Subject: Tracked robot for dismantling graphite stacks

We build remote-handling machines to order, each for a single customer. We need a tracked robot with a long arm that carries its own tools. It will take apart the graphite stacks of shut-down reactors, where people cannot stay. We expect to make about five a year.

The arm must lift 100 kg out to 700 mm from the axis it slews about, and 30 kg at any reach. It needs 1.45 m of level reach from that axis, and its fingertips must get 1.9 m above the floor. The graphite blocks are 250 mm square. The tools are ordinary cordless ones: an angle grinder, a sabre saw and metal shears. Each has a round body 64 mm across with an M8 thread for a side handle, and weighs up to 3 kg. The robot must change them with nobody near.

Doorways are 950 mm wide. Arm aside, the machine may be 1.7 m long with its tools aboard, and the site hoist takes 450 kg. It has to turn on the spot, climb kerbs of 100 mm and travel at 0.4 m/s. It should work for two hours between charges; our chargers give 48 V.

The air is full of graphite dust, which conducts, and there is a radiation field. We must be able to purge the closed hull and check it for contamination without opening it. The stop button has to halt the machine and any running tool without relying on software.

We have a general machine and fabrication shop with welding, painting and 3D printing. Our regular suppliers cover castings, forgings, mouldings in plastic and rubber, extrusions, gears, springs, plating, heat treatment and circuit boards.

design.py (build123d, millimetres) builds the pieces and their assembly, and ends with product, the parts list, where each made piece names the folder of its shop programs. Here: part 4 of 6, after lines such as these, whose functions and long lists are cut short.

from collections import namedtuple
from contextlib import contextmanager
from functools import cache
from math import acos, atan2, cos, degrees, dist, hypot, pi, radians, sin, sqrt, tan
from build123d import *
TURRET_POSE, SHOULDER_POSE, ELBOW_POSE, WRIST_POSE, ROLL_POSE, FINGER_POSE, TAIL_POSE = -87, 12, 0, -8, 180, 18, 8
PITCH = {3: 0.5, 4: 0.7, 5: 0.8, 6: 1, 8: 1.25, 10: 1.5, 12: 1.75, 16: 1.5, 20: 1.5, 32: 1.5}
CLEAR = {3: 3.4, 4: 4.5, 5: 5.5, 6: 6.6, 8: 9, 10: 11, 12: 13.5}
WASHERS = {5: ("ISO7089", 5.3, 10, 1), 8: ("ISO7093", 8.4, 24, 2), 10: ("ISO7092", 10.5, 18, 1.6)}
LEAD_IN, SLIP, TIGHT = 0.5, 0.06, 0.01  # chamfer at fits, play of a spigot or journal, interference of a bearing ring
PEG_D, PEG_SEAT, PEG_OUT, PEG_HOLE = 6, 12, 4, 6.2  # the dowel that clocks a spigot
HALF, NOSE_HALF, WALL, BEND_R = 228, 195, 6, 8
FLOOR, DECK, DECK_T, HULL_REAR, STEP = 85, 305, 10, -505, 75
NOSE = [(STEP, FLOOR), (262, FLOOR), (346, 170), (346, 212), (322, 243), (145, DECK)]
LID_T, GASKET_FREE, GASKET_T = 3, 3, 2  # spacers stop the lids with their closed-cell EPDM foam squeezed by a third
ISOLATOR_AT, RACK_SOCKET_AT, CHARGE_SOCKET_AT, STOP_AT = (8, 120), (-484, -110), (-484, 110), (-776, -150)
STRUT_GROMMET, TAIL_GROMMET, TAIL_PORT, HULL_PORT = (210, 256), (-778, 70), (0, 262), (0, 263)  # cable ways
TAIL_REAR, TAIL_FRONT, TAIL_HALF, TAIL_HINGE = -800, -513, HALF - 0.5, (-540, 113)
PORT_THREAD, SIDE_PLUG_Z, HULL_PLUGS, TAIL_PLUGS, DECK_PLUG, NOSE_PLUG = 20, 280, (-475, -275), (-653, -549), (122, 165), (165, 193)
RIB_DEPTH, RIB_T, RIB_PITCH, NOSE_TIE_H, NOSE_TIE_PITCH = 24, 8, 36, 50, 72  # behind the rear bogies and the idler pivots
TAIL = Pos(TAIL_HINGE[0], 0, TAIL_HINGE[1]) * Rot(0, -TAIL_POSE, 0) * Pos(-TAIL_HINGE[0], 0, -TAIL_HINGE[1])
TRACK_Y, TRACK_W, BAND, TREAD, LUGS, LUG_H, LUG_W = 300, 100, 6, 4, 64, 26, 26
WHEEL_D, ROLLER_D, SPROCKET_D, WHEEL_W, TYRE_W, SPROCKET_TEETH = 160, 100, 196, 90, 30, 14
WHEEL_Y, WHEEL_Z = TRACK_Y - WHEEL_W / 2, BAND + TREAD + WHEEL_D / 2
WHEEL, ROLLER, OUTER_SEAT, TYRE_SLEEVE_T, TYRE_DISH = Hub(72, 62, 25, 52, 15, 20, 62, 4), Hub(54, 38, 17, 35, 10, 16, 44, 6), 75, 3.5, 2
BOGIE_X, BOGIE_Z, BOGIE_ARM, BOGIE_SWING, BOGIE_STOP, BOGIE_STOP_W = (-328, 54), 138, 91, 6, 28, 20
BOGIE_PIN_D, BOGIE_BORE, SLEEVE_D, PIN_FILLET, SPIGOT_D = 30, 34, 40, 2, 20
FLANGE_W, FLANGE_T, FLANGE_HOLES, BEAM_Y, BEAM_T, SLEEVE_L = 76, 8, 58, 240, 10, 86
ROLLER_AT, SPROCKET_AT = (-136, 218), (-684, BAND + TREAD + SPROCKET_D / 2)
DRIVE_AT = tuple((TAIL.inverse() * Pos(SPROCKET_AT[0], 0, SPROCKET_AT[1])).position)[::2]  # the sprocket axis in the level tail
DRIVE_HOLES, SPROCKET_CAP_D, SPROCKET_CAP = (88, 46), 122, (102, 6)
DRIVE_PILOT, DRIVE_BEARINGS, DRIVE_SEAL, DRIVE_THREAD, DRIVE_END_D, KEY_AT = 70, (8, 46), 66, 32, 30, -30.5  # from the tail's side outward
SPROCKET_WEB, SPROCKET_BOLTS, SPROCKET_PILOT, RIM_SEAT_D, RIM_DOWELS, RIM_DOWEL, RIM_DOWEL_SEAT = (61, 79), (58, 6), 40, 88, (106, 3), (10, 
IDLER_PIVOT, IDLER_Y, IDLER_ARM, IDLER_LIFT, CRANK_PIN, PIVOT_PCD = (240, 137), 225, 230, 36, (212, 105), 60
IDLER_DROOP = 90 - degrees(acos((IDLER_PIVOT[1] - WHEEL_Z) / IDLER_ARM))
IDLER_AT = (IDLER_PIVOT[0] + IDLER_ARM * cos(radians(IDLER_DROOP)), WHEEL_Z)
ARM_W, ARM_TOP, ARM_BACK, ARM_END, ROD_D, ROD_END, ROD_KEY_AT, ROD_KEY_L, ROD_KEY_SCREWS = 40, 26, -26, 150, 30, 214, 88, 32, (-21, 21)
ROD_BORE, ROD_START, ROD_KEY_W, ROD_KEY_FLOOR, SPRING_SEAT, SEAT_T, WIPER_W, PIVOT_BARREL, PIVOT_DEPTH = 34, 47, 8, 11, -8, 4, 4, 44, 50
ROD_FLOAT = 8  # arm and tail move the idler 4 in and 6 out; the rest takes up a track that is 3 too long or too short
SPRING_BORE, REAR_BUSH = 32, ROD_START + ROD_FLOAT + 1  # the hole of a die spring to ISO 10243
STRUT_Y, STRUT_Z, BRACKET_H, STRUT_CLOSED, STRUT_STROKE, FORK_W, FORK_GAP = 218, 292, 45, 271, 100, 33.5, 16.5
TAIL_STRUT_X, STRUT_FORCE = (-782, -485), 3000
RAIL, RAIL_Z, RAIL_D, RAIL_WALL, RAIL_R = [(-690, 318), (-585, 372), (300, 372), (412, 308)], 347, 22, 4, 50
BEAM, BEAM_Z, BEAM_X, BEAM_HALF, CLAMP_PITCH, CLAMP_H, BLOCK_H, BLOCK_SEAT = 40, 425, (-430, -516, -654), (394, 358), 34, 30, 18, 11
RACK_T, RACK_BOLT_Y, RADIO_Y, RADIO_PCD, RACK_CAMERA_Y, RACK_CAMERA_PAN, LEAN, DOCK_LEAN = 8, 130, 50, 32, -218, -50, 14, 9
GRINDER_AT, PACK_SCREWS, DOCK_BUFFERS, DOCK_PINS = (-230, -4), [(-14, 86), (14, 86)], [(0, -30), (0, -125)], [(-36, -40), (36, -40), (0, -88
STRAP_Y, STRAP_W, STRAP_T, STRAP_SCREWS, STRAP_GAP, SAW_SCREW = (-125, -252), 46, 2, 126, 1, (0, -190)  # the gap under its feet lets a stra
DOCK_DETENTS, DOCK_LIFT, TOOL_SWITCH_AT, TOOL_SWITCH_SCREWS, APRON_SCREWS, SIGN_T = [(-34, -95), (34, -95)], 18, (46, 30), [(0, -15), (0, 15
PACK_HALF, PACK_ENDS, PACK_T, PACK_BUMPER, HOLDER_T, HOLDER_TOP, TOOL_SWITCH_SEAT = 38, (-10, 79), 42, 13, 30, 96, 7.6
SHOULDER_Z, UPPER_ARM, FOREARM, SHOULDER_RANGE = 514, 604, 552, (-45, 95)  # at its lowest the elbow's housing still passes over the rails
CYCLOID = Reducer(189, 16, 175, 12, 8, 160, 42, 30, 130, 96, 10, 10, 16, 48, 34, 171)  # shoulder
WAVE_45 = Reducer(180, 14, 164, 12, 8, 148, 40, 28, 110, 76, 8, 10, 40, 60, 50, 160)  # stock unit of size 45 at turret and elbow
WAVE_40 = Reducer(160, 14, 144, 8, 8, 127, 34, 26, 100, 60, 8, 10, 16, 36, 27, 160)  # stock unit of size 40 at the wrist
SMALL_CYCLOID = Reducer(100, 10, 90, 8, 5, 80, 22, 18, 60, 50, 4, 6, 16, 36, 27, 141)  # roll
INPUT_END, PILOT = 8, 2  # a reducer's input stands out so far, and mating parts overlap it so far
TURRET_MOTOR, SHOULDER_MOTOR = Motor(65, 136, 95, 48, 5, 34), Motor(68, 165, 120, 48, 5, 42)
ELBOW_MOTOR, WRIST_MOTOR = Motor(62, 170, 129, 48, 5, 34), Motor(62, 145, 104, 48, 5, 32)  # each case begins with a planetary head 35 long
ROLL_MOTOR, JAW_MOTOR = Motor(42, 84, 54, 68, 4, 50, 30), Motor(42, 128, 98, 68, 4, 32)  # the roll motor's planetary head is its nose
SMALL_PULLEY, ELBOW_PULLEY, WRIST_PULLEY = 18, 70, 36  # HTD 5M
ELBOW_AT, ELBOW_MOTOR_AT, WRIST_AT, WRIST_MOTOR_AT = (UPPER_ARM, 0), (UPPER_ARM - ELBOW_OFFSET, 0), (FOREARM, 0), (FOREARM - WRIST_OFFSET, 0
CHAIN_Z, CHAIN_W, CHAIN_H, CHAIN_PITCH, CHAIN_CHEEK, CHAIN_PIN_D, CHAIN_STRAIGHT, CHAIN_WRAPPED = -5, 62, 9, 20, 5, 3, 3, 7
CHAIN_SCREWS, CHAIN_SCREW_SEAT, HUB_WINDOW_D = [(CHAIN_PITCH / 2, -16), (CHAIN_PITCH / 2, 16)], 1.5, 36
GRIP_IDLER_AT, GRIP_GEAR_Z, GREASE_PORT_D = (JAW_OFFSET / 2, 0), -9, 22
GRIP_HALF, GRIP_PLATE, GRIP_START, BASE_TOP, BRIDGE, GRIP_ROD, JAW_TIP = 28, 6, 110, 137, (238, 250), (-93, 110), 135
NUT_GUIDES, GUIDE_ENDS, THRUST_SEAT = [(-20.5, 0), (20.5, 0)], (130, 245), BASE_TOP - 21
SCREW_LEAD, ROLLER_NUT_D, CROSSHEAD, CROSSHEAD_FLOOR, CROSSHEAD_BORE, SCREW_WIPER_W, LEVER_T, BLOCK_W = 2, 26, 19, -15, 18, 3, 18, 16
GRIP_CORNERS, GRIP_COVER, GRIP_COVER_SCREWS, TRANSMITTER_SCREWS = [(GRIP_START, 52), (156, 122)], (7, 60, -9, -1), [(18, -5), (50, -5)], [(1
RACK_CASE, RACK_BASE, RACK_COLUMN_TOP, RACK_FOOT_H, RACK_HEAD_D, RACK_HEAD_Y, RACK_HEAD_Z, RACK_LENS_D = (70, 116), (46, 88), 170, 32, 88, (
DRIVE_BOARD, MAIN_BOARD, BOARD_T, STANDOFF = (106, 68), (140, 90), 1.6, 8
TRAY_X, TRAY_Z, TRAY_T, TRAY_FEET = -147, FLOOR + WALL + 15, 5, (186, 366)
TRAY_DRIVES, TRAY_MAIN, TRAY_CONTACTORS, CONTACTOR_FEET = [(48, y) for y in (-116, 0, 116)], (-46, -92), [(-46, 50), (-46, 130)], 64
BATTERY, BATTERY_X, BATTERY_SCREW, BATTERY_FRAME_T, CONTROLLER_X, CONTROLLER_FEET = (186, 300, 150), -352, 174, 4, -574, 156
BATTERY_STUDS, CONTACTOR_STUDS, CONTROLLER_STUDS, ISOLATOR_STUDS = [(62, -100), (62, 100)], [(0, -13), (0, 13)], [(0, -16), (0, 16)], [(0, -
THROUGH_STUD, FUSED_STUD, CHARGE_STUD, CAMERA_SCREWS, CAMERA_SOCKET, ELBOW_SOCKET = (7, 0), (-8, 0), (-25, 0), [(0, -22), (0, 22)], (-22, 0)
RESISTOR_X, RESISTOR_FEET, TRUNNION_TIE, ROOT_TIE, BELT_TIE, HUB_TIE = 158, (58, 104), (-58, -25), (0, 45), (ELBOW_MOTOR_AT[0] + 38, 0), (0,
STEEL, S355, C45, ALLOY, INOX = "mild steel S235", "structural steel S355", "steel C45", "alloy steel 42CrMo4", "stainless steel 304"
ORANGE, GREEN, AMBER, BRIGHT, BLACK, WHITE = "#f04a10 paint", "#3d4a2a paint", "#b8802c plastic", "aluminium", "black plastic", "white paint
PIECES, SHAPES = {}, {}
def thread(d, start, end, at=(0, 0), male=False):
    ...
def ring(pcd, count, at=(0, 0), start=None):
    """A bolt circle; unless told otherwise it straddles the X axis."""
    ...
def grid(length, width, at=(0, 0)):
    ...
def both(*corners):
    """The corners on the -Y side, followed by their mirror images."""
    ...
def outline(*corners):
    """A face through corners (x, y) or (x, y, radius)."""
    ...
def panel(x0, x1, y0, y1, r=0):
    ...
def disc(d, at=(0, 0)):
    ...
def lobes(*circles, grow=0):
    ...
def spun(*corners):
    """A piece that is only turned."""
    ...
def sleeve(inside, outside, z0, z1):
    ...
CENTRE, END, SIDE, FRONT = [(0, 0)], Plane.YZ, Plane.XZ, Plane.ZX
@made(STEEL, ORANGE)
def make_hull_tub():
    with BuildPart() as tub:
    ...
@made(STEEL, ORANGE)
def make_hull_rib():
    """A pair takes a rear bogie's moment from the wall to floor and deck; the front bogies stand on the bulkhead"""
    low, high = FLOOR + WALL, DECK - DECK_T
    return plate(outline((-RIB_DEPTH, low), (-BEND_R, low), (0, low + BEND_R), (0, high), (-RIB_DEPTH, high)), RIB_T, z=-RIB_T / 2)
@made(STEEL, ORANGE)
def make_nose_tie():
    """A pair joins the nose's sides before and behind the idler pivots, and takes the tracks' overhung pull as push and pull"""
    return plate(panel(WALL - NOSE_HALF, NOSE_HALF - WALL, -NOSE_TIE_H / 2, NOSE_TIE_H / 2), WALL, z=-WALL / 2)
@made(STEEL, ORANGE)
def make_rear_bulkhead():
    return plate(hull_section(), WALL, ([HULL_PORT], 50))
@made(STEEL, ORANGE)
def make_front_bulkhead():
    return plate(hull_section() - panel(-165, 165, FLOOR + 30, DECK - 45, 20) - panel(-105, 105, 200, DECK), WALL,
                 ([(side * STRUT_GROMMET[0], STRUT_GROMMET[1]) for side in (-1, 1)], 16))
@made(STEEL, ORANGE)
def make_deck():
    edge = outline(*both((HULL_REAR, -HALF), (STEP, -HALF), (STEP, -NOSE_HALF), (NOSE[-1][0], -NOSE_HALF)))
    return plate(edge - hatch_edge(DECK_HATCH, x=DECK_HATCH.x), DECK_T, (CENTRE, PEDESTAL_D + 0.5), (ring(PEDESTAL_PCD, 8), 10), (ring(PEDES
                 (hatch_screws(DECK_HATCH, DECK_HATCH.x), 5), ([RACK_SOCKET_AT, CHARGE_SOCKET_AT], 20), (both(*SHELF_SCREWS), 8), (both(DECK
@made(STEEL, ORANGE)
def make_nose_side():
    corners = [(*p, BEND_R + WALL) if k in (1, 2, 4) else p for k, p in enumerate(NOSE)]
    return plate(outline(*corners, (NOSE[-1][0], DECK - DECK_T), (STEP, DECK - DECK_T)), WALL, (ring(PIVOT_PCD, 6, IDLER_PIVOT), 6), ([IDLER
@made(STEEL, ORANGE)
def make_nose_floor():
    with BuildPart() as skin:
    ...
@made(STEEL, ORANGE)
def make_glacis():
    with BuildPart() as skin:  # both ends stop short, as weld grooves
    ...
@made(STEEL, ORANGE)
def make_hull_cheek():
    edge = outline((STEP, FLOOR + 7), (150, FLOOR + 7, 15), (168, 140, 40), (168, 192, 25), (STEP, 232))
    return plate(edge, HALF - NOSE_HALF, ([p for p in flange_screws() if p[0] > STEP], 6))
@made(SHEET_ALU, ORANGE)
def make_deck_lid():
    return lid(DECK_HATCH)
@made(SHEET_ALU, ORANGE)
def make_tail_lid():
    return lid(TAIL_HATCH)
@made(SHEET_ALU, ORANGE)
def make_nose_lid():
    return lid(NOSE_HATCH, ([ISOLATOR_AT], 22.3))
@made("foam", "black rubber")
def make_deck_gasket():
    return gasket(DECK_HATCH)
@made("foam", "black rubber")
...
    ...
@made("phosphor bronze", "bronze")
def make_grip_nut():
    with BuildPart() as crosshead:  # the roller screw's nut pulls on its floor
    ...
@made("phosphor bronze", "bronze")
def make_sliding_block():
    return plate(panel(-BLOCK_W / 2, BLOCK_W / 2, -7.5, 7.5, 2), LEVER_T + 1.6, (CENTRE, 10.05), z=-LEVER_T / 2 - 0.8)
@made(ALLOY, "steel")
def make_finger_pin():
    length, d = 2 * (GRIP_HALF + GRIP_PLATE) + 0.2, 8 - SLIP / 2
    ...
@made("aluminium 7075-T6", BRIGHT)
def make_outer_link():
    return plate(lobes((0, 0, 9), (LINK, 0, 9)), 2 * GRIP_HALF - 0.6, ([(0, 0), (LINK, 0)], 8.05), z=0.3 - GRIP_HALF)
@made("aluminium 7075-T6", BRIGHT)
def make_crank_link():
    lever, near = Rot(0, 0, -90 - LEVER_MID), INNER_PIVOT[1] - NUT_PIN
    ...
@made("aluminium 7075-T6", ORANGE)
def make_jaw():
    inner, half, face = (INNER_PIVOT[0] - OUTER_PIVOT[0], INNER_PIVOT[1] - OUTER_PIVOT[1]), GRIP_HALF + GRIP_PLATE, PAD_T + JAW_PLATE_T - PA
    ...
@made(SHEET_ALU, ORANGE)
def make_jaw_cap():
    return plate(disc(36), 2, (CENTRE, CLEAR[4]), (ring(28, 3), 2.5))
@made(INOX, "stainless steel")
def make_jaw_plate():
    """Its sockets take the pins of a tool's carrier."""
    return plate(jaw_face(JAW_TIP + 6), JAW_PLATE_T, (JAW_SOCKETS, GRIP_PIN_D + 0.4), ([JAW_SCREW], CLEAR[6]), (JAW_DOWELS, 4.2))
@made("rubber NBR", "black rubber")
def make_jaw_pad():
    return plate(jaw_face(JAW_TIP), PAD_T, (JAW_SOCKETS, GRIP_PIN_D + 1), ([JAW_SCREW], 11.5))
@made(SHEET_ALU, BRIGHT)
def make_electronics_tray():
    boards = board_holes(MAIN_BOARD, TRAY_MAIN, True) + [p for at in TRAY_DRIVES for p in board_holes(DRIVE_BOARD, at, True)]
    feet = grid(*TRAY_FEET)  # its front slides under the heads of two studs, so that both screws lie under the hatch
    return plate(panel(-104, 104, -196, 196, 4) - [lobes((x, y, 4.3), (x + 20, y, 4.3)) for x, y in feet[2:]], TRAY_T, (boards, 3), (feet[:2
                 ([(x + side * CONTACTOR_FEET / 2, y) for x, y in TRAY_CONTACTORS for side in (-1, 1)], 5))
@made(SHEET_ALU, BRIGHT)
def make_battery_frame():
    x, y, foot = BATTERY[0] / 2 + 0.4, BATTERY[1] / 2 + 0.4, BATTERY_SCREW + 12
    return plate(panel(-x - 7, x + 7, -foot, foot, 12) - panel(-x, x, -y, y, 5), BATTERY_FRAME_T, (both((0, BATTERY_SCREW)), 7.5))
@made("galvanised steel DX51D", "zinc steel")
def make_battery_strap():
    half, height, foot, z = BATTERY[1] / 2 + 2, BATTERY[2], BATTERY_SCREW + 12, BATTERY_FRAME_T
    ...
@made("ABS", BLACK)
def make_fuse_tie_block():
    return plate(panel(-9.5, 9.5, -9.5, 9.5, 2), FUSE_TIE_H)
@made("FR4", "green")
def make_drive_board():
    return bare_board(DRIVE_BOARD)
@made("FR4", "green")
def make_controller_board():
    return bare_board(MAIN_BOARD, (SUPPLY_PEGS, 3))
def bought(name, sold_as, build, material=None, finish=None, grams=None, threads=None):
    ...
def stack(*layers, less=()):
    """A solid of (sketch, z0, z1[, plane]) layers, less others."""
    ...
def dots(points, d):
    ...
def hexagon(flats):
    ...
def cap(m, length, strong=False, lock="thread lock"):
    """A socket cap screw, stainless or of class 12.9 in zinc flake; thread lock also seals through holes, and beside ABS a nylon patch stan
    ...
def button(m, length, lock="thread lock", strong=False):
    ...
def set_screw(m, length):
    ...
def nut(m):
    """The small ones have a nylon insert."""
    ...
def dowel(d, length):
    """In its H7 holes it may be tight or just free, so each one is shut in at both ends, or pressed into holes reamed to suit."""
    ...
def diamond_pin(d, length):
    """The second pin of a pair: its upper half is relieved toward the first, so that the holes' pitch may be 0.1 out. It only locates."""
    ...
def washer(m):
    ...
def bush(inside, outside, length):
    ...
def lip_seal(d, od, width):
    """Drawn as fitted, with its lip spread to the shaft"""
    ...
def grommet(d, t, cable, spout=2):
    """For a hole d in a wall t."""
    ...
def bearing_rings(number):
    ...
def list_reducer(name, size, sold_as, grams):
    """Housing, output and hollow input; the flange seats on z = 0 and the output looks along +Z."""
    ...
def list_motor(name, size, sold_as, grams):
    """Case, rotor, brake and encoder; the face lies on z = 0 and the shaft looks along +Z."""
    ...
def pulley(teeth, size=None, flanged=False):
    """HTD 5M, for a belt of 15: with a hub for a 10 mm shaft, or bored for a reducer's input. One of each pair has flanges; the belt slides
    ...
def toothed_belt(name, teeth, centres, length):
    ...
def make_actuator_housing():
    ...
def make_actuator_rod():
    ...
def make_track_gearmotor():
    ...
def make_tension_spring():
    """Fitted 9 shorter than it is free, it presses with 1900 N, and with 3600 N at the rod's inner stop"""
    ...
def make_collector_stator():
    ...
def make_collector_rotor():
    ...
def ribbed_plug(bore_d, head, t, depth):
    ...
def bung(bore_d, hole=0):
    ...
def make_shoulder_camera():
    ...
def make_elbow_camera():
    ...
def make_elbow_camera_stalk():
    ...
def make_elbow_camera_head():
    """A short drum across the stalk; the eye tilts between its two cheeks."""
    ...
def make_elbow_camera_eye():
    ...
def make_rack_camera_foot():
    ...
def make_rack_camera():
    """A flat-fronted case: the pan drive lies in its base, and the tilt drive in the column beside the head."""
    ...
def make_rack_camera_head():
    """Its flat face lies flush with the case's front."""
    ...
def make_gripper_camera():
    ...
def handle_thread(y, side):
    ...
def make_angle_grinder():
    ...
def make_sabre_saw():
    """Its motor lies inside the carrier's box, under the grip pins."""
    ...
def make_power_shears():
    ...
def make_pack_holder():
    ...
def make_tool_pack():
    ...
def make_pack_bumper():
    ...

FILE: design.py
def list_bought_units():
    servo = "brushed DC servo {} 48 V {} W, {} N m at {} rpm, with {} N m spring brake and absolute multiturn encoder"
    list_reducer("Shoulder reducer", CYCLOID, "cycloidal reducer with main bearing, 171 to 1, 1000 N m, peak 2500 N m, moment 2350 N m", 9500)
    list_reducer("Turret reducer", WAVE_45, "strain wave reducer, high-torque hollow unit 45 without output bearing, 160 to 1, 523 N m, peak 1147 N m, bore 40", 5600)
    list_reducer("Reducer 45", WAVE_45, "strain wave reducer, high-torque hollow unit 45, 160 to 1, 523 N m, peak 1147 N m, bore 40", 7400)
    list_reducer("Wrist reducer", WAVE_40, "strain wave reducer, high-torque unit 40, 160 to 1, 382 N m, peak 841 N m", 5000)
    list_reducer("Roll reducer", SMALL_CYCLOID, "cycloidal reducer with main bearing, 141 to 1, 85 N m, peak 170 N m, moment 410 N m, bore 16", 1900)
    list_motor("Turret", TURRET_MOTOR, servo.format("motor", 190, 0.6, 3000, 1), 2000)
    list_motor("Shoulder", SHOULDER_MOTOR, servo.format("motor", 250, 0.8, 3000, 2), 2700)
    list_motor("Elbow", ELBOW_MOTOR, servo.format("gearmotor, planetary 3 to 1,", 165, 0.52, 3000, 1), 2500)
    list_motor("Wrist", WRIST_MOTOR, servo.format("gearmotor, planetary 6 to 1,", 175, 0.37, 4500, 1), 2000)
    list_motor("Roll", ROLL_MOTOR, servo.format("gearmotor, planetary 3 to 1,", 70, 0.11, 6000, 0.4), 640)
    list_motor("Grip", JAW_MOTOR, "DC servo gearmotor 48 V 60 W, 6 N m at 75 rpm behind its planetary head, with spring brake and absolute multiturn encoder", 850)
    slew = "crossed roller bearing 110 x 160 x 20, static 54 kN"
    bought("Slew bearing inner", slew, lambda: sleeve(110, 134, 0, 20), "bearing steel", "bright steel", 680)
    bought("Slew bearing outer", slew, lambda: sleeve(134.4, 160, 0, 20), "bearing steel", "bright steel", 880)
    thrust = "banded axial ball bearing 12 x 28 x 11, static 19 kN"
    bought("Thrust bearing shaft washer", thrust, lambda: sleeve(12, 27.6, 0, 5.45), "bearing steel", "bright steel", 17)
    bought("Thrust bearing seat washer", thrust, lambda: sleeve(13, 28, 5.5, 11), "bearing steel", "bright steel", 17)
    roller_screw, end = f"planetary roller screw 12 x {SCREW_LEAD}, static 18 kN, ends machined to order", BRIDGE[1] + 10
    bought("Grip screw", roller_screw, lambda: spun(
        (0, 111), (10, 111), (10, 96, LEAD_IN), (19, 96, LEAD_IN), (19, THRUST_SEAT), (12, THRUST_SEAT), (12, BRIDGE[0] - 0.3, 1), (9 - SLIP, BRIDGE[0] - 0.3), (9 - SLIP, BRIDGE[1] + 0.2),
        (6, BRIDGE[1] + 0.2), (6, BRIDGE[1] + 2.5), (8, BRIDGE[1] + 2.5), (8, end, 0.8), (0, end)) - stack((disc(4, (0, 103)), 0, 10, END)), "alloy steel", "bright steel",
        threads=[thread(8, BRIDGE[1] + 2.5, end, male=True), {"male": False, "d": 4, "pitch": PITCH[4], "from": [9.5, 0, 103], "to": [4, 0, 103]}])
    bought("Roller nut", roller_screw, lambda: spun((12.2, 0), (ROLLER_NUT_D, 0, LEAD_IN), (ROLLER_NUT_D, 31, LEAD_IN), (12.2, 31)), "alloy steel", "bright steel")
    collector = "slip ring capsule, 10 ways of 10 A and 18 of 3 A, with leads"
    bought("Collector stator", collector, make_collector_stator, "aluminium", BRIGHT, 480)
    bought("Collector rotor", collector, make_collector_rotor, "aluminium", BRIGHT, 220)
    actuator = f"electric linear actuator 48 V, {STRUT_FORCE} N, holds 6000 N at rest, 8 mm/s, stroke {STRUT_STROKE}, with potentiometer"
    bought("Actuator housing", actuator, make_actuator_housing, "aluminium", BRIGHT, 1100)
    bought("Actuator rod", actuator, make_actuator_rod, "stainless steel", "chrome", 450, [thread(8, -FORK_GAP / 2, -FORK_W / 2)])
    bought("Shoulder screw", "shoulder screw ISO 7379 10 x 25, M8", lambda: stack((disc(8), -36, -25), (disc(9.98), -25, 0), (disc(16), 0, 7), less=[(hexagon(5), 3, 7)]),
           "alloy steel", "stainless steel", threads=[thread(8, -25, -36, male=True)])
    drive = "hollow-shaft DC gear motor 48 V 750 W, 60 to 1, 130 N m, 50 rpm, with spring brake and encoder"
    bought("Track gearmotor", drive, make_track_gearmotor, "steel", "dark grey paint", 10500, [thread(8, 0, -18, p) for p in grid(*DRIVE_HOLES)])
    bought("Track gearmotor output", drive, lambda: stack((disc(52) - disc(DRIVE_END_D) - panel(0, DRIVE_END_D / 2 + 3.3, -4, 4), -51.7, -0.5)), "steel", "steel", 450)
    bought("Key", "square-ended parallel key DIN 6885 B 8 x 7 x 36", lambda: stack((panel(-4, 4, -18, 18), 0, 7)), C45, "steel")
    bought("Bearing nut", "slotted round nut DIN 1804 M32 x 1.5, with thread lock", lambda: stack((disc(45), 0, 0.5), (disc(52), 0.5, 11), less=[
        (disc(DRIVE_THREAD), 0, 11), *((Rot(0, 0, a) * panel(23, 27, -3.5, 3.5), 0, 11) for a in range(0, 360, 90))]), "steel", "blackened steel", threads=[thread(DRIVE_THREAD, 0, 11)])
    bought("Tension spring", "die spring ISO 10243 red, 32 x 64 free, 212 N/mm", make_tension_spring, "spring steel", "red paint")
    bought("Wiper", f"rod wiper {ROD_D} x 37 x {WIPER_W}, NBR", lambda: spun((ROD_D + 3, 0), (37, 0), (37, WIPER_W), (ROD_D, WIPER_W), (ROD_D, WIPER_W - 1)), "rubber NBR", "black rubber")
    plunger, ball = "ball plunger M10 x 19, ball 6, 40 to 70 N", 6 - (3 ** 2 - 2.5 ** 2) ** 0.5  # z = 0 is the dock's face; a pair holds a tool with 150 N
    bought("Ball plunger", plunger, lambda: spun((0, -13.7), (10, -13.7, 1), (10, 5.3, 1), (6.04, 5.3), (6.04, ball - 3), (0, ball - 3)) - stack((hexagon(5), -13.7, -10)),
           "stainless steel", "stainless steel", threads=[thread(10, -13.7, 5.3, male=True)])
    bought("Plunger ball", plunger, lambda: Pos(0, 0, ball) * Sphere(3), "stainless steel", "stainless steel")
    bought("Guide rod", "hardened and ground shaft 10 h6, cut to 115", lambda: spun((0, 0), (10, 0, 0.8), (10, GUIDE_ENDS[1] - GUIDE_ENDS[0], 0.8), (0, GUIDE_ENDS[1] - GUIDE_ENDS[0])),
           "hardened shaft steel", "bright steel")
    bought("Tray stud", "shoulder screw DIN 923 M6, shoulder 8 x 5", lambda: stack((disc(6), -7, 0), (disc(8), 0, TRAY_T + 0.1), (disc(13), TRAY_T + 0.1, TRAY_T + 3.2),
           less=[(panel(-7, 7, -0.8, 0.8), TRAY_T + 1.6, TRAY_T + 4)]), "stainless steel", "stainless steel", threads=[thread(6, 0, -7, male=True)])
    bought("Standoff", "hexagon standoff M3 x 8, male and female", lambda: stack((disc(3), -6, 0), (hexagon(5.5), 0, STANDOFF), less=[(disc(3), 2, STANDOFF)]),
           "brass", "nickel", threads=[thread(3, 0, -6, male=True), thread(3, STANDOFF, 2)])
    for name, d, h, m in (("Rack buffer", 40, 30, 8), ("Tray buffer", 20, 15, 6)):
        bought(name, f"rubber buffer mount {d} x {h} M{m}, stud and tapped hole", lambda d=d, h=h, m=m: stack((disc(m), -m, 0), (disc(d), 0, h), less=[(disc(m), h / 2, h)]),
               "steel with bonded NR", "black rubber", 2 * d, [thread(m, 0, -m, male=True), thread(m, h, h / 2)])
    bought("Pipe clamp", "pipe clamp ring 22 with M6 boss", lambda: stack((disc(38), -8, 8, END), (disc(13), 15, CLAMP_H), (panel(-6, 6, -28, 28), -5, 5),
           less=[(disc(RAIL_D), -9, 9, END), (disc(6), CLAMP_H - 12, CLAMP_H)]), "steel", "black paint", 55, [thread(6, CLAMP_H, CLAMP_H - 12)])
    bought("Turret bung", "split rubber sealing insert with three lips, for a 42 mm bore", lambda: bung(42, 10), "rubber EPDM", "black rubber")
    bought("Hub bung", f"rubber sealing plug with three lips, for a {HUB_WINDOW_D} mm bore", lambda: bung(HUB_WINDOW_D), "rubber EPDM", "black rubber")
    bought("Barrel cap", f"push-on rubber end cap for a {PIVOT_BARREL} mm tube", lambda: spun(  # z = 0 is the idler shaft's end
        (0, 10), (PIVOT_BARREL - 0.06, 10), (PIVOT_BARREL - 0.06, -16), (PIVOT_BARREL + 5, -16), (PIVOT_BARREL + 5, 13, 2), (0, 13)), "rubber EPDM", "black rubber")
    bought("Chain pin", f"ground stainless pin {CHAIN_PIN_D} h9 x {CHAIN_W}", lambda: spun(
        (0, -CHAIN_W / 2), (CHAIN_PIN_D, -CHAIN_W / 2, 0.4), (CHAIN_PIN_D, CHAIN_W / 2, 0.4), (0, CHAIN_W / 2)), "stainless steel", "stainless steel")
    bought("Gasket spacer", f"spacer sleeve 8 x 5.3 x {GASKET_T}", lambda: sleeve(5.3, 8, 0, GASKET_T), "stainless steel", "stainless steel")
    bought("Rail plug", "ribbed end plug for round tube 22 x 4", lambda: ribbed_plug(RAIL_D - 2 * RAIL_WALL, RAIL_D, 3, 12), "HDPE", "#b4b6b8 plastic")
    bought("Port plug", "blanking plug M20 x 1.5 with hexagon socket and seal", lambda: spun(  # through the ports the shut hull is purged and checked for contamination
        (0, -WALL), (PORT_THREAD, -WALL, 1), (PORT_THREAD, 0), (28, 0), (28, 3, 1), (0, 3)) - stack((hexagon(8), -2, 3)), "PA6", "#f04a10 plastic", threads=[thread(PORT_THREAD, 0, -WALL, male=True)])
    bought("Grease plug", f"ribbed plug for a {GREASE_PORT_D} mm hole", lambda: ribbed_plug(GREASE_PORT_D, 30, 3, 4), "HDPE", "#f04a10 plastic")
    bought("Hole plug", "ribbed plug for a 14 mm hole", lambda: ribbed_plug(14, 17, 1, 8), "HDPE", "#f04a10 plastic")
    bought("Vent plug", "snap-in membrane vent for a 6.5 mm hole", lambda: spun(
        (4.6, -6), (6, -6), (7.2, -LID_T), (6.4, -LID_T), (6.4, 0), (9, 0), (9, 1.5, 0.75), (0, 1.5), (0, 0), (4.6, 0)), "HDPE", BLACK)
    for name, sold_as, height, stud in (("Tie mount", "cable tie mount 19 x 19, bonded with two-part epoxy", 5, False), ("Tie anchor", "cable tie anchor with M4 stud and swivel head", 5, True),
                                        ("Tie post", "cable tie stand-off with M4 stud and swivel head, 38 high", 38, True)):
        bought(name, sold_as, lambda h=height, s=stud: stack((disc(19) if s else panel(-9.5, 9.5, -9.5, 9.5, 2), 0, 1.5), (panel(-4.5, 4.5, -3, 3), 0, h), *[(disc(4), -7, 0)] * s,
               less=[(panel(-2.2, 2.2, -4, 4), h - 3.2, h - 1.4)]), "PA66", "white plastic", threads=[thread(4, 0, -7, male=True)] * stud)
    camera, taps = "sealed {} camera 12 V 3 W with balanced video output", [thread(4, 0, 9, p) for p in CAMERA_SCREWS]
    bought("Shoulder camera", camera.format("tilting, RS-485 controlled"), make_shoulder_camera, "aluminium", WHITE, 600, taps)
    swivel, pan = camera.format("swivel, RS-485 controlled"), camera.format("pan and tilt, RS-485 controlled")
    bought("Elbow camera", swivel, make_elbow_camera, "aluminium", BRIGHT, 100, taps)
    bought("Elbow camera stalk", swivel, make_elbow_camera_stalk, "aluminium", WHITE, 380)
    bought("Elbow camera head", swivel, make_elbow_camera_head, "aluminium", WHITE, 250)
    bought("Elbow camera eye", swivel, make_elbow_camera_eye, "aluminium", WHITE, 120)
    bought("Rack camera", pan, make_rack_camera, "aluminium", WHITE, 860)
    bought("Rack camera foot", pan, make_rack_camera_foot, "aluminium", WHITE, 120, [thread(8, 0, 14)])
    bought("Rack camera head", pan, make_rack_camera_head, "aluminium", WHITE, 420)
    bought("Gripper camera", camera.format("box"), make_gripper_camera, "aluminium", "#d4d6d8 paint", 260)
    for name, d in (("Camera window", 20), ("Rack camera window", RACK_LENS_D)):
        bought(name, f"protective window {d} x 2, radiation-resistant glass", lambda d=d: stack((disc(d - 0.1), -2, 0)), "glass", "black plastic", d // 10)
    grinder, saw = "cordless angle grinder 100 mm", "cordless sabre saw with 150 mm blade"
    handle = handle_thread(STRAP_Y[0], 1)
    bought("Angle grinder", grinder, make_angle_grinder, "PA6-GF30", "#1d3f5c plastic", 2200, handle)
    bought("Grinder disc", grinder, lambda: stack((disc(100, GRINDER_AT), 41, 44, END)), "resin-bonded abrasive", "#2c2c2e plastic", 70)
    bought("Grinder nut", grinder, lambda: stack((disc(44, GRINDER_AT) - dots(ring(30, 4, GRINDER_AT), 4), 44, 49, END)), "steel", "zinc steel", 50)
    bought("Sabre saw", saw, make_sabre_saw, "PA6-GF30", BLACK, 2900, handle_thread(SAW_SCREW[1], -1))
    bought("Saw blade", saw, lambda: stack((outline((-356, -9), (-356, 9), (-484, 9), (-496, -9)), -0.8, 0.8, END)), "steel", "#e0e0e0 paint", 30)
    pack = "power tool pack with rubber bumpers and screw-on holder"
    bought("Pack holder", pack, make_pack_holder, "PA6-GF30", "#f04a10 plastic", 90)
    bought("Tool pack", pack, make_tool_pack, "PA6-GF30", "#6c6a6c plastic", 430)
    bought("Pack bumper", pack, make_pack_bumper, "TPE", BLACK, 40)
    bought("Power shears", "cordless metal shears", make_power_shears, "PA6-GF30", "#55585c plastic", 2000, handle)
    bought("Enable transmitter", "near-field enable transmitter 24 to 60 V, 1 W, reach 200 mm, with lead", lambda: stack(
        (lobes(*((*p, 6) for p in TRANSMITTER_SCREWS)), -10, 0), less=[(dots(TRANSMITTER_SCREWS, CLEAR[3]), -10, 0), (dots(TRANSMITTER_SCREWS, 6.5), -10, -4.5)]), "PA6", "red plastic", 10)
    bought("Tool switch", "radio relay 18 V 30 A, in series with a contact that only the enable transmitter's field holds closed", lambda: stack((panel(-18, 18, -23, 23, 4), 0, 24), (disc(14, (14, 0)), 23, 31, FRONT),
           less=[(dots(TOOL_SWITCH_SCREWS, CLEAR[4]), 0, 24), (dots(TOOL_SWITCH_SCREWS, 8), TOOL_SWITCH_SEAT, 24)]), "ABS", BLACK, 70)
    bought("Brake resistor", "brake resistor 6.8 ohm 300 W in an aluminium case, with a thermostat that opens at 120 C", lambda: stack(
        (panel(-36, 36, -64, 64, 3) - dots(grid(*RESISTOR_FEET), CLEAR[5]), 0, 4), (panel(-22, 22, -64, 64), 4, 42)), "aluminium", BRIGHT, 600)
    half = [v / 2 for v in BATTERY]
    grips = [(panel(-50, 50, BATTERY[2] - 38, BATTERY[2] - 14, 10), side * (half[0] - 18), side * half[0], END) for side in (-1, 1)]
    bought("Battery", "lithium-ion battery 48 V 40 Ah with BMS protection, thermistor and two grips", lambda: stack((panel(-half[0], half[0], -half[1], half[1], 6), 0, BATTERY[2]),
           (dots(BATTERY_STUDS, 6), BATTERY[2], BATTERY[2] + 14), less=grips), "ABS", "#24303c plastic", 14000, [thread(6, BATTERY[2], BATTERY[2] + 14, BATTERY_STUDS[1], True)])
    bought("Main fuse", "twin terminal fuse block M6, 58 V, 70 A and 10 A", lambda: stack(
        (panel(-12, 12, -12, 12, 3), 0, 20), (panel(-36, 0, -9, 9, 3), 4, 20), (disc(6), 20, 32), (disc(5, CHARGE_STUD), 20, 30), less=[(disc(6), 0, 16)]),
        "ceramic", "red plastic", 60, [thread(6, 0, 16)])
    for name, amps in (("Branch fuse", 15), ("Drive fuse", 30)):
        bought(name, f"terminal M6 with a through stud and a branch fuse 58 V {amps} A", lambda: stack(
            (disc(26), 0, 16), (disc(6, THROUGH_STUD), 16, 27), (disc(5, FUSED_STUD), 16, 26), less=[(disc(6), 0, 14)]), "PA66", "blue plastic", 25, [thread(6, 0, 14)])
    bought("Contactor", "DC contactor 48 V 100 A, 48 V coil with suppressor", lambda: stack((panel(-39, 39, -12, 12, 6) - dots([(-CONTACTOR_FEET / 2, 0), (CONTACTOR_FEET / 2, 0)], CLEAR[5]), 0, 6),
           (disc(48), 0, 58), (dots(CONTACTOR_STUDS, 6), 58, 70)), "PA6", BLACK, 200, [thread(6, 58, 70, CONTACTOR_STUDS[1], True)])
    bought("Track controller", "two-channel DC motor controller 48 V 2 x 40 A with a logic supply input, CAN, brake outputs, encoder inputs, and a stop input that cuts bridges and brake outputs", lambda: stack(
        (panel(-36, 36, -86, 86, 5) - dots(both((0, CONTROLLER_FEET / 2)), CLEAR[6]), 0, 6), (panel(-36, 36, -68, 68, 5), 6, 42), (dots(CONTROLLER_STUDS, 6), 42, 54)), "aluminium", "black paint", 700)
    for name, sold_as, finish, grams, build in (
            ("Stop button", "emergency stop button 22 mm, 40 mm head, twist release, 2 NC", "red plastic", 60,
             lambda: spun((0, -45), (21, -45), (21, -16), (22, -16), (22, 0), (30, 0), (30, 11), (22, 11), (22, 20), (40, 20), (40, 36, 5), (0, 36))),
            ("Isolator", "battery isolator switch 48 V 100 A", "chrome", 180,
             lambda: stack((dots(ISOLATOR_STUDS, 5), -42, -30), (disc(21), -30, -16), (disc(22), -16, 0), (disc(54), 0, 4), (dots(ring(46, 4), 5), 4, 6), (disc(38), 4, 12),
                           (panel(-26, 26, -4, 4, 3) + panel(-4, 4, -26, 26, 3), 12, 22)))):
        bought(name, sold_as, build, "PA6", finish, grams, [{"male": True, "d": 22, "pitch": 1.5, "from": [0, 0, 0], "to": [0, 0, -16]}])
    bought("Panel nut", "panel nut M22 x 1.5", lambda: stack((hexagon(27) - disc(22), 0, 5)), "brass", "nickel", threads=[{"male": False, "d": 22, "pitch": 1.5, "from": [0, 0, 0], "to": [0, 0, 5]}])
    bought("Deck gland", "cable gland M20 for 4 to 9 mm", lambda: stack((disc(20), -10, 0), (hexagon(23), 0, 5), (disc(22), 5, 20), less=[(disc(13), -10, 8), (disc(5), 8, 20)]),
           "brass", "nickel", 30, [thread(20, 0, -10, male=True)])
    bought("Charge socket", "sealed charging socket M20, 4 shrouded poles, 16 A, with a cap that bridges two of them", lambda: stack((disc(20), -14, 0), (hexagon(23), 0, 4), (disc(22), 4, 16)),
           "brass", "nickel", 45, [thread(20, 0, -14, male=True)])
    radio = "sealed data and video radio 12 V 4 W with outside aerial"
    bought("Radio", radio, lambda: stack((disc(40), 0, 60), less=[(disc(8), 0, 13), (dots(ring(RADIO_PCD, 4), 3), 52, 60)]), "aluminium", BRIGHT, 150,
           [thread(8, 0, 13), *(thread(3, 60, 52, p) for p in ring(RADIO_PCD, 4))])
    bought("Radio cap", radio, lambda: stack((disc(42) - dots(ring(RADIO_PCD, 4), CLEAR[3]), 60, 65)), "aluminium", ORANGE, 15)
    bought("Radio aerial", radio, lambda: stack((disc(9), 65, 94), (disc(8, (90, 0)), 0, 84, FRONT)), "TPE", BLACK, 15)


# ================================================================ Assembly: each call places copies and enters their step
PLACES, BODIES, JOINS, JOINTS, LOOPS, COUPLES, STOPS, DRIVES, ORDER = {}, {"hull": []}, [], [], [], [], [], [], []
STEPS, SPRINGS, HOLDS, HARNESSES = [ORDER], [], {}, []
UP, DOWN, ALONG, ACROSS, FLIP = (0, 0, 1), (0, 0, -1), (1, 0, 0), (0, 1, 0), Rot(180, 0, 0)
SIDES = (("right", -1), ("left", 1))

TURRET = Rot(0, 0, TURRET_POSE)
YOKE = TURRET * Pos(0, 0, SHOULDER_Z) * FRONT.location
UPPER = YOKE * Rot(0, 0, SHOULDER_POSE)
FORE = UPPER * Pos(*ELBOW_AT) * Rot(0, 0, ELBOW_POSE)
WRIST = FORE * Pos(*WRIST_AT) * Rot(0, 0, WRIST_POSE)
HAND = WRIST * Rot(ROLL_POSE, 0, 0)
TRAY = Pos(TRAY_X, 0, TRAY_Z + TRAY_T)


def spot(frame, *point):
    return [round(v, 4) for v in (frame * Pos(*point or (0, 0, 0))).position]


def way(frame, *vector):
    return [round(v, 6) for v in (frame * Pos(*vector)).position - frame.position]


def lift(z):
    return Pos(0, 0, z)


def place_of(copy):
    piece, _, number = copy.rpartition("-")
    return PLACES[piece][int(number) - 1]


def approach(frame, side, travel=150):
    """How a piece comes in: from a side of its frame, or along a list of moves from its place outward."""
    if isinstance(side, str):
        return {"along" if "-" in side else "in_place": side}
    return {"path": [way(frame, *move) for move in side]} if isinstance(side, list) else {"from": way(frame, *side), "travel": travel}

@cache
def travel_of(piece):
    return min(round(max(SHAPES[piece]().bounding_box(optimal=False).size)) + 20, 220)


def put(piece, body, frame, side=UP, joined=None, to=(), same_step=False, then=None):
    """Places a copy; then: its further way out, in the robot's frame, once it is clear of its seat."""
    PLACES.setdefault(piece, []).append(frame)
    copy = f"{piece}-{len(PLACES[piece])}"
    BODIES.setdefault(body, []).append(copy)
    JOINS.extend([copy, other, joined] for other in ([to] if isinstance(to, str) else to))
    if same_step:
        STEPS[-1][-1]["put"].append(copy)
    elif then:
        STEPS[-1].append({"put": [copy], "path": [way(frame, 0, 0, then[0]), *map(list, then[1:])]})
    else:
        STEPS[-1].append({"put": [copy], **(approach(frame, side, travel_of(piece)) if any("put" in s for s in STEPS[-1]) else {})})
    return copy


def pattern(piece, body, frame, points=CENTRE, z=0, side=UP, **join):
    """Screws, pins or standoffs at points of a frame, seated at z and driven from one side."""
    return [put(piece, body, frame * Pos(*p, z) * (Location() if side == UP else FLIP), same_step=k > 0, **join) for k, p in enumerate(points)]


@contextmanager
def aside(name, frame, side=UP):
    """What is put inside is built on the bench, and then goes in as one."""
    STEPS.append([])
    yield
    ORDER.append({"group": name, "steps": STEPS.pop()})
    STEPS[-1].append({"put": ["@" + name], **(approach(frame, side) if STEPS[-1] else {})})


def joint(name, on, moves, frame, travel=None, kind="hinge", axis=UP, **more):
    JOINTS.append({"name": name, "type": kind, "on": on, "moves": moves, "at": spot(frame), "axis": way(frame, *axis), **({"range": list(travel)} if travel else {}), **more})


def couple(follows, drive, between, **how):
    COUPLES.append({"follows": follows, "drive": drive, "between": list(between), **how})


def drive(name, by, rated, peak, speed, **more):
    DRIVES.append({"joint": name, "by": list(by), "rated": rated, "peak": peak, "speed": speed, "brake": True, **more})


def body_of(copy):
    return next(name for name, copies in BODIES.items() if copy in copies)


def fit_bearing(number, frame, side, housing, turning):
    """Presses a bearing into its housing, and gives its inner ring."""
    inner, outer = bearing_rings(number)
    put(outer, body_of(housing), frame, side, "press", housing)
    return put(inner, turning, frame, same_step=True)


def fit_peg(body, frame, at, face, inward):
    pattern(dowel(PEG_D, PEG_SEAT + PEG_OUT), body, frame, [at], face + inward * PEG_SEAT, DOWN if inward > 0 else UP)


def fit_pin_pair(d, length, host, frame, points, z, side):
    for pin, at in zip((dowel, diamond_pin), points):
        pattern(pin(d, length), body_of(host), frame, [at], z, side, joined="press", to=host)


def tie(name, host, at, normal, along, bundle, way_out, piece="Tie mount", frame=None):
    """Bonds or screws a mount to a wall, for the tie round a bundle of that diameter"""
    frame = place_of(host) if frame is None else frame
    seat = frame * Plane(at, x_dir=along, z_dir=normal).location
    is_bonded = piece == "Tie mount"
    mount = put(piece, body_of(host), seat, UP, "glue", [host] * is_bonded, then=(3 if is_bonded else 10, *(way(frame, *move) for move in way_out)))
    HOLDS[name] = {"tie": mount, "at": spot(seat, 0, 0, SHAPES[piece]().bounding_box().max.Z + bundle / 2), "along": way(frame, *along)}


def outward(s, x, z, y):
    """A frame on side s with X forward and Z pointing out."""
    return Pos(x, s * y, z) * Rot(-90 * s, 0, 0)


def upright(s, x, z, y):
    """The same with Y up."""
    return outward(s, x, z, y) * Rot(0, 0, 90 + 90 * s)


def side_plate(s, y, t):
    return Pos(0, y + t if s > 0 else -y, 0) * SIDE.location


def fit_hull():
    tub = put("Hull tub", "hull", Location())
    rear = put("Rear bulkhead", "hull", Pos(HULL_REAR, 0) * END.location, DOWN, "weld", tub)
    front = put("Front bulkhead", "hull", Pos(STEP - WALL, 0) * END.location, UP, "weld", tub)
    sides = [put("Nose side", "hull", side_plate(s, NOSE_HALF - WALL, WALL), (1, 0, 0), "weld", front) for _, s in SIDES]
    put("Nose floor", "hull", Location(), (1, 0, 0), "weld", [*sides, front])
    for end in (-1, 1):
        put("Nose tie", "hull", Pos(IDLER_PIVOT[0] + end * NOSE_TIE_PITCH / 2, 0, IDLER_PIVOT[1]) * END.location, [(0, 220, 0)], "weld", sides)
    ribs = [put("Hull rib", "hull", Pos(BOGIE_X[0] + end * RIB_PITCH / 2, s * (HALF - WALL)) * Rot(0, 0, 90 - 90 * s) * END.location, (-1, 0, 0), "weld", tub)
            for _, s in SIDES for end in (-1, 1)]
    put("Deck", "hull", lift(DECK - DECK_T), UP, "weld", [tub, rear, front, *sides, *ribs])
    put("Glacis", "hull", Location(), UP, "weld", sides)
    for _, s in SIDES:
        put("Hull cheek", "hull", side_plate(s, NOSE_HALF, HALF - NOSE_HALF), (1, 0, 0), "weld", [front, sides[s > 0]])
        put("Tail lug", "hull", side_plate(s, HALF, FLANGE_T), (0, 0, -s), "weld", tub)
        put("Strut bracket", "hull", outward(s, STEP + BRACKET_H, STRUT_Z, STRUT_Y), (1, 0, 0), "weld", front)
    stand = [Pos(x, 0, DECK + BRACKET_H) * SIDE.location * Rot(0, 0, 90) for x in TAIL_STRUT_X]
    put("Strut eye", "hull", stand[1], (1, 0, 0), "weld", "Deck-1")
    for k, (_, s) in enumerate(SIDES, 1):
        put(bush(25, 28, FLANGE_T), "hull", outward(s, *TAIL_HINGE, HALF), UP, "press", f"Tail lug-{k}")
    with aside("tail", Location(), (-1, 0, 0)):
        skin = put("Tail skin", "tail", TAIL)
        walls = [put("Tail side", "tail", TAIL * side_plate(s, TAIL_HALF - WALL, WALL), (0, 0, -s), "weld", skin) for _, s in SIDES]
        rib = put("Tail rib", "tail", TAIL * Pos(TAIL_REAR + WALL, 0) * SIDE.location, ACROSS, "weld", skin)
        rim = put("Tail rim", "tail", TAIL * lift(DECK - WALL), UP, "weld", [skin, *walls, rib])
        put("Strut bracket", "tail", TAIL * stand[0], (1, 0, 0), "weld", rim)
    for _, s in SIDES:
        frame = outward(s, *TAIL_HINGE, TAIL_HALF)
        put("Tail pin", "tail", frame)
        pattern(nut(16), "tail", frame, z=-WALL, side=DOWN, then=(40, (-100, 0, 0), (0, 0, 260)))
        put(grommet(16, WALL, 4.5), "hull", Pos(STEP - WALL, s * STRUT_GROMMET[0], STRUT_GROMMET[1]) * END.location, UP, "snap", front)
        for x in HULL_PLUGS:
            put("Port plug", "hull", outward(s, x, SIDE_PLUG_Z, HALF))
        for x in TAIL_PLUGS:
            put("Port plug", "tail", TAIL * outward(s, x, SIDE_PLUG_Z, TAIL_HALF))
        put("Port plug", "hull", Pos(DECK_PLUG[0], s * DECK_PLUG[1], DECK))
    put("Port plug", "hull", Pos(NOSE[2][0], *NOSE_PLUG) * END.location)
    put(grommet(16, WALL, 4.5), "tail", TAIL * Pos(*TAIL_GROMMET, DECK - WALL), UP, "snap", rim)
    put(grommet(50, WALL, 44), "tail", TAIL * Pos(TAIL_FRONT - WALL, *TAIL_PORT) * END.location, DOWN, "snap", skin)
    put(grommet(50, WALL, 40, 36), "hull", Pos(HULL_REAR + WALL, *HULL_PORT) * END.location * FLIP, DOWN, "snap", rear)  # its spout slides in the tail's grommet
    put("Stop button", "tail", TAIL * Pos(*STOP_AT, DECK))
    pattern("Panel nut", "tail", TAIL, [STOP_AT], DECK - WALL, DOWN, then=(45, (90, 0, 0), (0, 0, 160)))
    put("Deck gland", "hull", Pos(*RACK_SOCKET_AT, DECK))
    put("Charge socket", "hull", Pos(*CHARGE_SOCKET_AT, DECK))
    joint("tail", "hull", "tail", outward(1, *TAIL_HINGE, 0))


def fit_actuator(name, rear_bracket, far_body, far_pin, far_length, motor_up=False):
    """Hangs an actuator between a bracket and a pin; far_length is its length at the other end of the travel."""
    near_body, near = body_of(rear_bracket), place_of(rear_bracket)
    reach = Vector(*far_pin) - near.position
    frame = Pos(near.position) * SIDE.location * Rot(0, 0, degrees(atan2(reach.Z, reach.X))) * (FLIP if motor_up else Location())
    eye = frame * Pos(reach.length, 0)
    housing = put("Actuator housing", f"{name} barrel", frame, (0, -1 if motor_up else 1, 0))
    rod = put("Actuator rod", f"{name} rod", eye, same_step=True)
    pattern("Shoulder screw", near_body, near, z=FORK_W / 2)
    pattern("Shoulder screw", f"{name} rod", eye, z=FORK_W / 2)
    joint(f"{name} swing", near_body, f"{name} barrel", frame)
    joint(name, f"{name} barrel", f"{name} rod", eye, (round(far_length - reach.length), 0), "slide", (1, 0, 0))
    LOOPS.append({"between": [f"{name} rod", far_body], "at": spot(eye), "axis": [0, 1, 0]})
    drive(name, (housing, rod), STRUT_FORCE, STRUT_FORCE, 8)  # its brake is its self-locking screw

def fit_wheel(name, kind, size, number, axle_copy):
    frame, carrier = place_of(axle_copy), body_of(axle_copy)
    with aside(name, frame):
        centre = put(f"{kind} hub", name, frame)
        tread = put(f"{kind} tyre", name, frame, UP, "overmould", centre)
        JOINS.append([fit_bearing(number, frame, DOWN, centre, carrier), axle_copy, "press"])
        put(f"{kind} spacer", carrier, frame)
        JOINS.append([fit_bearing(number, frame * lift(OUTER_SEAT - size.width), UP, centre, carrier), axle_copy, "press"])
    pattern(nut(size.thread), carrier, frame, z=OUTER_SEAT)
    put(f"{kind} cap", name, frame * lift(WHEEL_W - 1))
    pattern(button(4, 10), name, frame, ring(size.pcd, size.screws), WHEEL_W + 1)
    joint(name, carrier, name, Pos(frame.position), axis=(0, 1, 0))
    return tread


def fit_sprocket(hand, s):
    name, fixed, frame = f"{hand} sprocket", TAIL * upright(s, *DRIVE_AT, TAIL_HALF), outward(s, *SPROCKET_AT, TAIL_HALF)
    motor = put("Track gearmotor", "tail", fixed * lift(-WALL), [(0, 0, -28), (0, 260, 0)])
    output = put("Track gearmotor output", name, frame * lift(-WALL), same_step=True)
    with aside(f"{hand} final drive", frame):
        housing = put("Drive housing", "tail", fixed)
        cone = fit_bearing("32007", frame * lift(DRIVE_BEARINGS[1]), UP, housing, name)
        put(lip_seal(45, 62, 8), "tail", frame * lift(DRIVE_SEAL), UP, "press", housing)
        shaft = put("Sprocket shaft", name, frame, UP, "press", cone)
        put("Cone spacer", name, frame, [(0, 0, -110)])
        JOINS.append([fit_bearing("32007", frame * lift(DRIVE_BEARINGS[0]), [(0, 0, -90)], housing, name), shaft, "press"])
        pattern("Bearing nut", name, frame, z=DRIVE_BEARINGS[0], side=DOWN)
        put("Key", name, frame * Pos(DRIVE_END_D / 2 - 4, 0, KEY_AT) * END.location)
    pattern(cap(8, 30), "tail", fixed, grid(*DRIVE_HOLES), 10)
    wheel = outward(s, *SPROCKET_AT, WHEEL_Y)
    with aside(name, wheel):
        centre = put("Sprocket", name, wheel)
        pattern(dowel(*RIM_DOWEL), name, wheel, ring(*RIM_DOWELS, start=0), (WHEEL_W - RIM_DOWEL[1]) / 2, joined="press", to=centre)
        inner = place_of(put("Sprocket rim", name, wheel * lift(TYRE_W) * FLIP))
        pattern(washer(5), name, inner, ring(*SPROCKET_CAP), TYRE_W - 1)
        pattern(button(5, 40), name, inner, ring(*SPROCKET_CAP), TYRE_W)
    pattern(cap(8, 30, True), name, wheel, ring(*SPROCKET_BOLTS), SPROCKET_WEB[1])  # at 22 kN each their friction holds 570 N m
    rim = put("Sprocket rim", name, wheel * lift(WHEEL_W - TYRE_W))
    put("Sprocket cap", name, wheel * lift(WHEEL_W - 1))
    pattern(button(5, 40), name, wheel, ring(*SPROCKET_CAP), WHEEL_W + 1)
    joint(name, "tail", name, Pos(frame.position), axis=(0, 1, 0))
    drive(name, (motor, output), 130, 260, 300)
    return rim


def fit_bogie(name, s, x):
    wall, frame = upright(s, x, BOGIE_Z, HALF), upright(s, x, BOGIE_Z, BEAM_Y)
    with aside(f"{name} pivot", wall):
        flange = put("Axle flange", "hull", wall)
        put("Bogie pin", "hull", wall, UP, "weld", flange)
        stop = put("Bogie stop", "hull", wall * Pos(0, -BOGIE_STOP) * SIDE.location, ACROSS, "weld", flange)
    pattern(button(6, 14, strong=True), "hull", wall, grid(FLANGE_HOLES, FLANGE_HOLES), FLANGE_T)
    with aside(name, frame):
        rocker = put("Bogie beam", name, frame)
        tube = put("Bogie sleeve", name, frame, UP, "weld", rocker)
        axles = [put("Wheel axle", name, outward(s, x + end * BOGIE_ARM, WHEEL_Z, WHEEL_Y), UP, "weld", rocker) for end in (-1, 1)]
        put(bush(BOGIE_PIN_D, BOGIE_BORE, 25), name, frame * lift(PIN_FILLET), DOWN, "press", tube)
        put(bush(BOGIE_PIN_D, BOGIE_BORE, 25), name, frame * lift(SLEEVE_L - 25), UP, "press", tube)
    put("Pivot cap", "hull", frame * lift(SLEEVE_L + 0.4))
    pattern(button(8, 16), "hull", frame, z=SLEEVE_L + 4.4)
    joint(name, "hull", name, frame, (-BOGIE_SWING, BOGIE_SWING), holds_by="load")
    STOPS.extend({"joint": name, "at": at, "between": [rocker, stop]} for at in (-BOGIE_SWING, BOGIE_SWING))
    return [fit_wheel(f"{name} wheel {k + 1}", "Wheel", WHEEL, "6205", a) for k, a in enumerate(axles)]


def fit_idler(hand, s):
    name, slider, wall = f"{hand} idler arm", f"{hand} tensioner", outward(s, *IDLER_PIVOT, NOSE_HALF)
    frame = Pos(IDLER_PIVOT[0], s * IDLER_Y, IDLER_PIVOT[1]) * SIDE.location * Rot(0, 0, -IDLER_DROOP)
    along = frame * END.location
    with aside(f"{hand} idler pivot", wall):
        barrel = put("Idler pivot", "hull", wall)
        put(bush(ROD_D, ROD_BORE, 25), "hull", wall * lift(-PIVOT_DEPTH), DOWN, "press", barrel)
        put(bush(ROD_D, ROD_BORE, 25), "hull", wall * lift(6 - 25), UP, "press", barrel)
    pattern(button(6, 12, strong=True), "hull", wall, ring(PIVOT_PCD, 6), 6)
    with aside(name, wall):
        arm = put("Idler arm", name, frame * Rot(90 - 90 * s, 0, 0))
        put("Idler shaft", name, wall, DOWN, "weld", arm)
        put("Idler arm plug", name, along * lift(ARM_BACK), DOWN, "weld", arm)
        screw = along * lift(SPRING_SEAT - SEAT_T - 35) * FLIP  # it sets the track's tension, 370 N a turn
        put(set_screw(12, 35), name, screw)
        pattern(nut(12), name, along, z=ARM_BACK, side=DOWN)
        put("Spring seat", name, along * lift(SPRING_SEAT - SEAT_T), [(0, 0, 200)])
        spring = put("Tension spring", name, along * lift(SPRING_SEAT), [(0, 0, 200)])
        put(bush(ROD_D, ROD_BORE, 15), name, along * lift(REAR_BUSH), [(0, 0, 150)], "press", arm)
        put(bush(ROD_D, ROD_BORE, 25), name, along * lift(ARM_END - WIPER_W - 25), UP, "press", arm)
        put("Wiper", name, along * lift(ARM_END - WIPER_W), UP, "press", arm)
    end = wall * lift(-PIVOT_DEPTH - 0.2) * FLIP
    put("Shaft cap", name, end, then=(5, (0, 0, 250)))
    pattern(button(8, 20), name, end, z=4, then=(25, (0, 0, 250)))
    put("Barrel cap", "hull", end, joined="press", to=barrel, then=(30, (0, 0, 250)))  # shuts the hull, as the bushes have no seals
    with aside(f"{hand} idler crank", frame, (1, 0, 0)):
        head = put("Idler head", slider, frame)
        rod = put("Tension rod", slider, frame * END.location, DOWN, "weld", head)
        stub = put("Idler axle", slider, outward(s, *IDLER_AT, WHEEL_Y), UP, "weld", head)
        crank = place_of(put("Idler crank", slider, frame * lift(s * (IDLER_Y - STRUT_Y)), ACROSS, "weld", head))  # set inboard, to keep the actuator off the raised track
    for side in (-1, 1):
        key = put("Guide key", name, frame * Plane((ROD_KEY_AT, side * ARM_TOP, 0), x_dir=UP, z_dir=(0, side, 0)).location)
        pattern(button(4, 8), name, place_of(key), [(0, y) for y in ROD_KEY_SCREWS], 2)
    joint(name, "hull", name, frame)
    joint(slider, name, slider, frame * Pos(ARM_END, 0), (-ROD_FLOAT, ROD_FLOAT), "slide", ALONG, holds_by="load")
    STOPS.extend({"joint": slider, "at": at, "between": [rod, key]} for at in (-ROD_FLOAT, ROD_FLOAT))
    SPRINGS.append({"copy": spring, "from": [name, spot(frame, SPRING_SEAT, 0)], "to": [slider, spot(frame, ROD_START, 0)]})
    bracket = f"Strut bracket-{1 + (s > 0)}"
    raised = dist(spot(crank * Rot(0, 0, IDLER_LIFT), *CRANK_PIN), spot(place_of(bracket)))
    fit_actuator(f"{hand} idler actuator", bracket, slider, spot(crank, *CRANK_PIN), raised)
    return fit_wheel(f"{hand} idler", "Wheel", WHEEL, "6205", stub)


def fit_running_gear(hand, s):
    sprocket = fit_sprocket(hand, s)
    wall = upright(s, *ROLLER_AT, HALF)
    with aside(f"{hand} roller stub", wall):
        flange = put("Axle flange", "hull", wall)
        stub = put("Roller axle", "hull", outward(s, *ROLLER_AT, WHEEL_Y), UP, "weld", flange)
    pattern(button(6, 14), "hull", wall, grid(FLANGE_HOLES, FLANGE_HOLES), FLANGE_T)
    tyres = [fit_wheel(f"{hand} return roller", "Roller", ROLLER, "6003", stub), fit_idler(hand, s)]
    for end, x in zip(("rear", "front"), BOGIE_X):
        tyres += fit_bogie(f"{hand} {end} bogie", s, x)
    track = put("Track", "hull", Pos(0, s * TRACK_Y) * SIDE.location, "wound")
    for tread in tyres:
        couple(body_of(tread), f"{hand} sprocket", (tread, sprocket), belt=track)


def fit_reducer(name, piece, size, fixed, moving, seat, output, turn=0):
    """Puts a reducer on its seat; gives the frame of the wheel on its input."""
    spun_frame = seat * Rot(0, 0, turn)
    put(f"{piece} housing", fixed, seat)
    flange = put(f"{piece} output", moving, output, same_step=True)
    shaft = put(f"{piece} input", f"{name} input", spun_frame, same_step=True)
    couple(f"{name} input", name, (shaft, flange), ratio=-size.ratio, unit=True)
    return spun_frame * lift(-size.depth - INPUT_END) * FLIP


def fit_output_screws(body, frame, size, length, z, side=UP):
    """Each screw of a reducer's output is tightened to 38 kN, which its hardened washer spreads to 240 MPa on the aluminium."""
    pattern(washer(size.out_m), body, frame, output_ring(size), z, side)
    pattern(cap(size.out_m, length, True), body, frame, output_ring(size), z + side[2] * WASHERS[size.out_m][-1], side)


def fit_motor(name, body, frame, turn=0):
    """Puts a motor from behind its face; gives the case and the rotor."""
    piece = name.capitalize()
    case = put(f"{piece} motor", body, frame, DOWN)
    for part in ("brake", "encoder"):
        put(f"{piece} {part}", body, frame, same_step=True)
    joint(f"{name} rotor", body, f"{name} rotor", frame)
    return case, put(f"{piece} rotor", f"{name} rotor", frame * Rot(0, 0, turn), same_step=True)


def fit_on_flat(piece, shaft, frame, screw_z, side=UP, then=None):
    """A pinion or pulley goes on with retaining compound, and its set screw bears on the shaft's flat."""
    copy = put(piece, body_of(shaft), frame, side, "glue", shaft)
    put(set_screw(4, 5), body_of(shaft), frame * Pos(9, 0, screw_z) * END.location, then=then)
    return copy


def fit_belt_stage(name, body, size, motor_size, teeth, wheel, motor, centres, belt_length):
    large = put(pulley(teeth, size, name == "wrist"), f"{name} input", wheel)
    pattern(cap(4, 16), f"{name} input", wheel, ring(size.in_pcd, 4), 11)
    with aside(f"{name} motor", motor, DOWN):
        by = fit_motor(name, body, motor)
        small = fit_on_flat(pulley(SMALL_PULLEY, flanged=name == "elbow"), by[1], motor * lift(motor_size.shaft - 24), 4)
    wall = motor_size.shaft - 26
    pattern(washer(motor_size.m), body, motor, ring(motor_size.pcd, 4), wall)
    pattern(cap(motor_size.m, 16), body, motor, ring(motor_size.pcd, 4), wall + motor_size.m / 5)
    belt = put(toothed_belt(f"{name.capitalize()} belt", teeth, centres, belt_length), body, wheel, "wound")  # an endless belt, laid over the flanges
    joint(f"{name} input", body, f"{name} input", wheel)
    couple(f"{name} rotor", f"{name} input", (small, large), belt=belt)
    return by


def fit_board(piece, size, body, face):
    pattern("Standoff", body, face, board_holes(size))
    put(piece, body, face * lift(STANDOFF))
    pattern(cap(3, 6), body, face, board_holes(size), STANDOFF + BOARD_T)
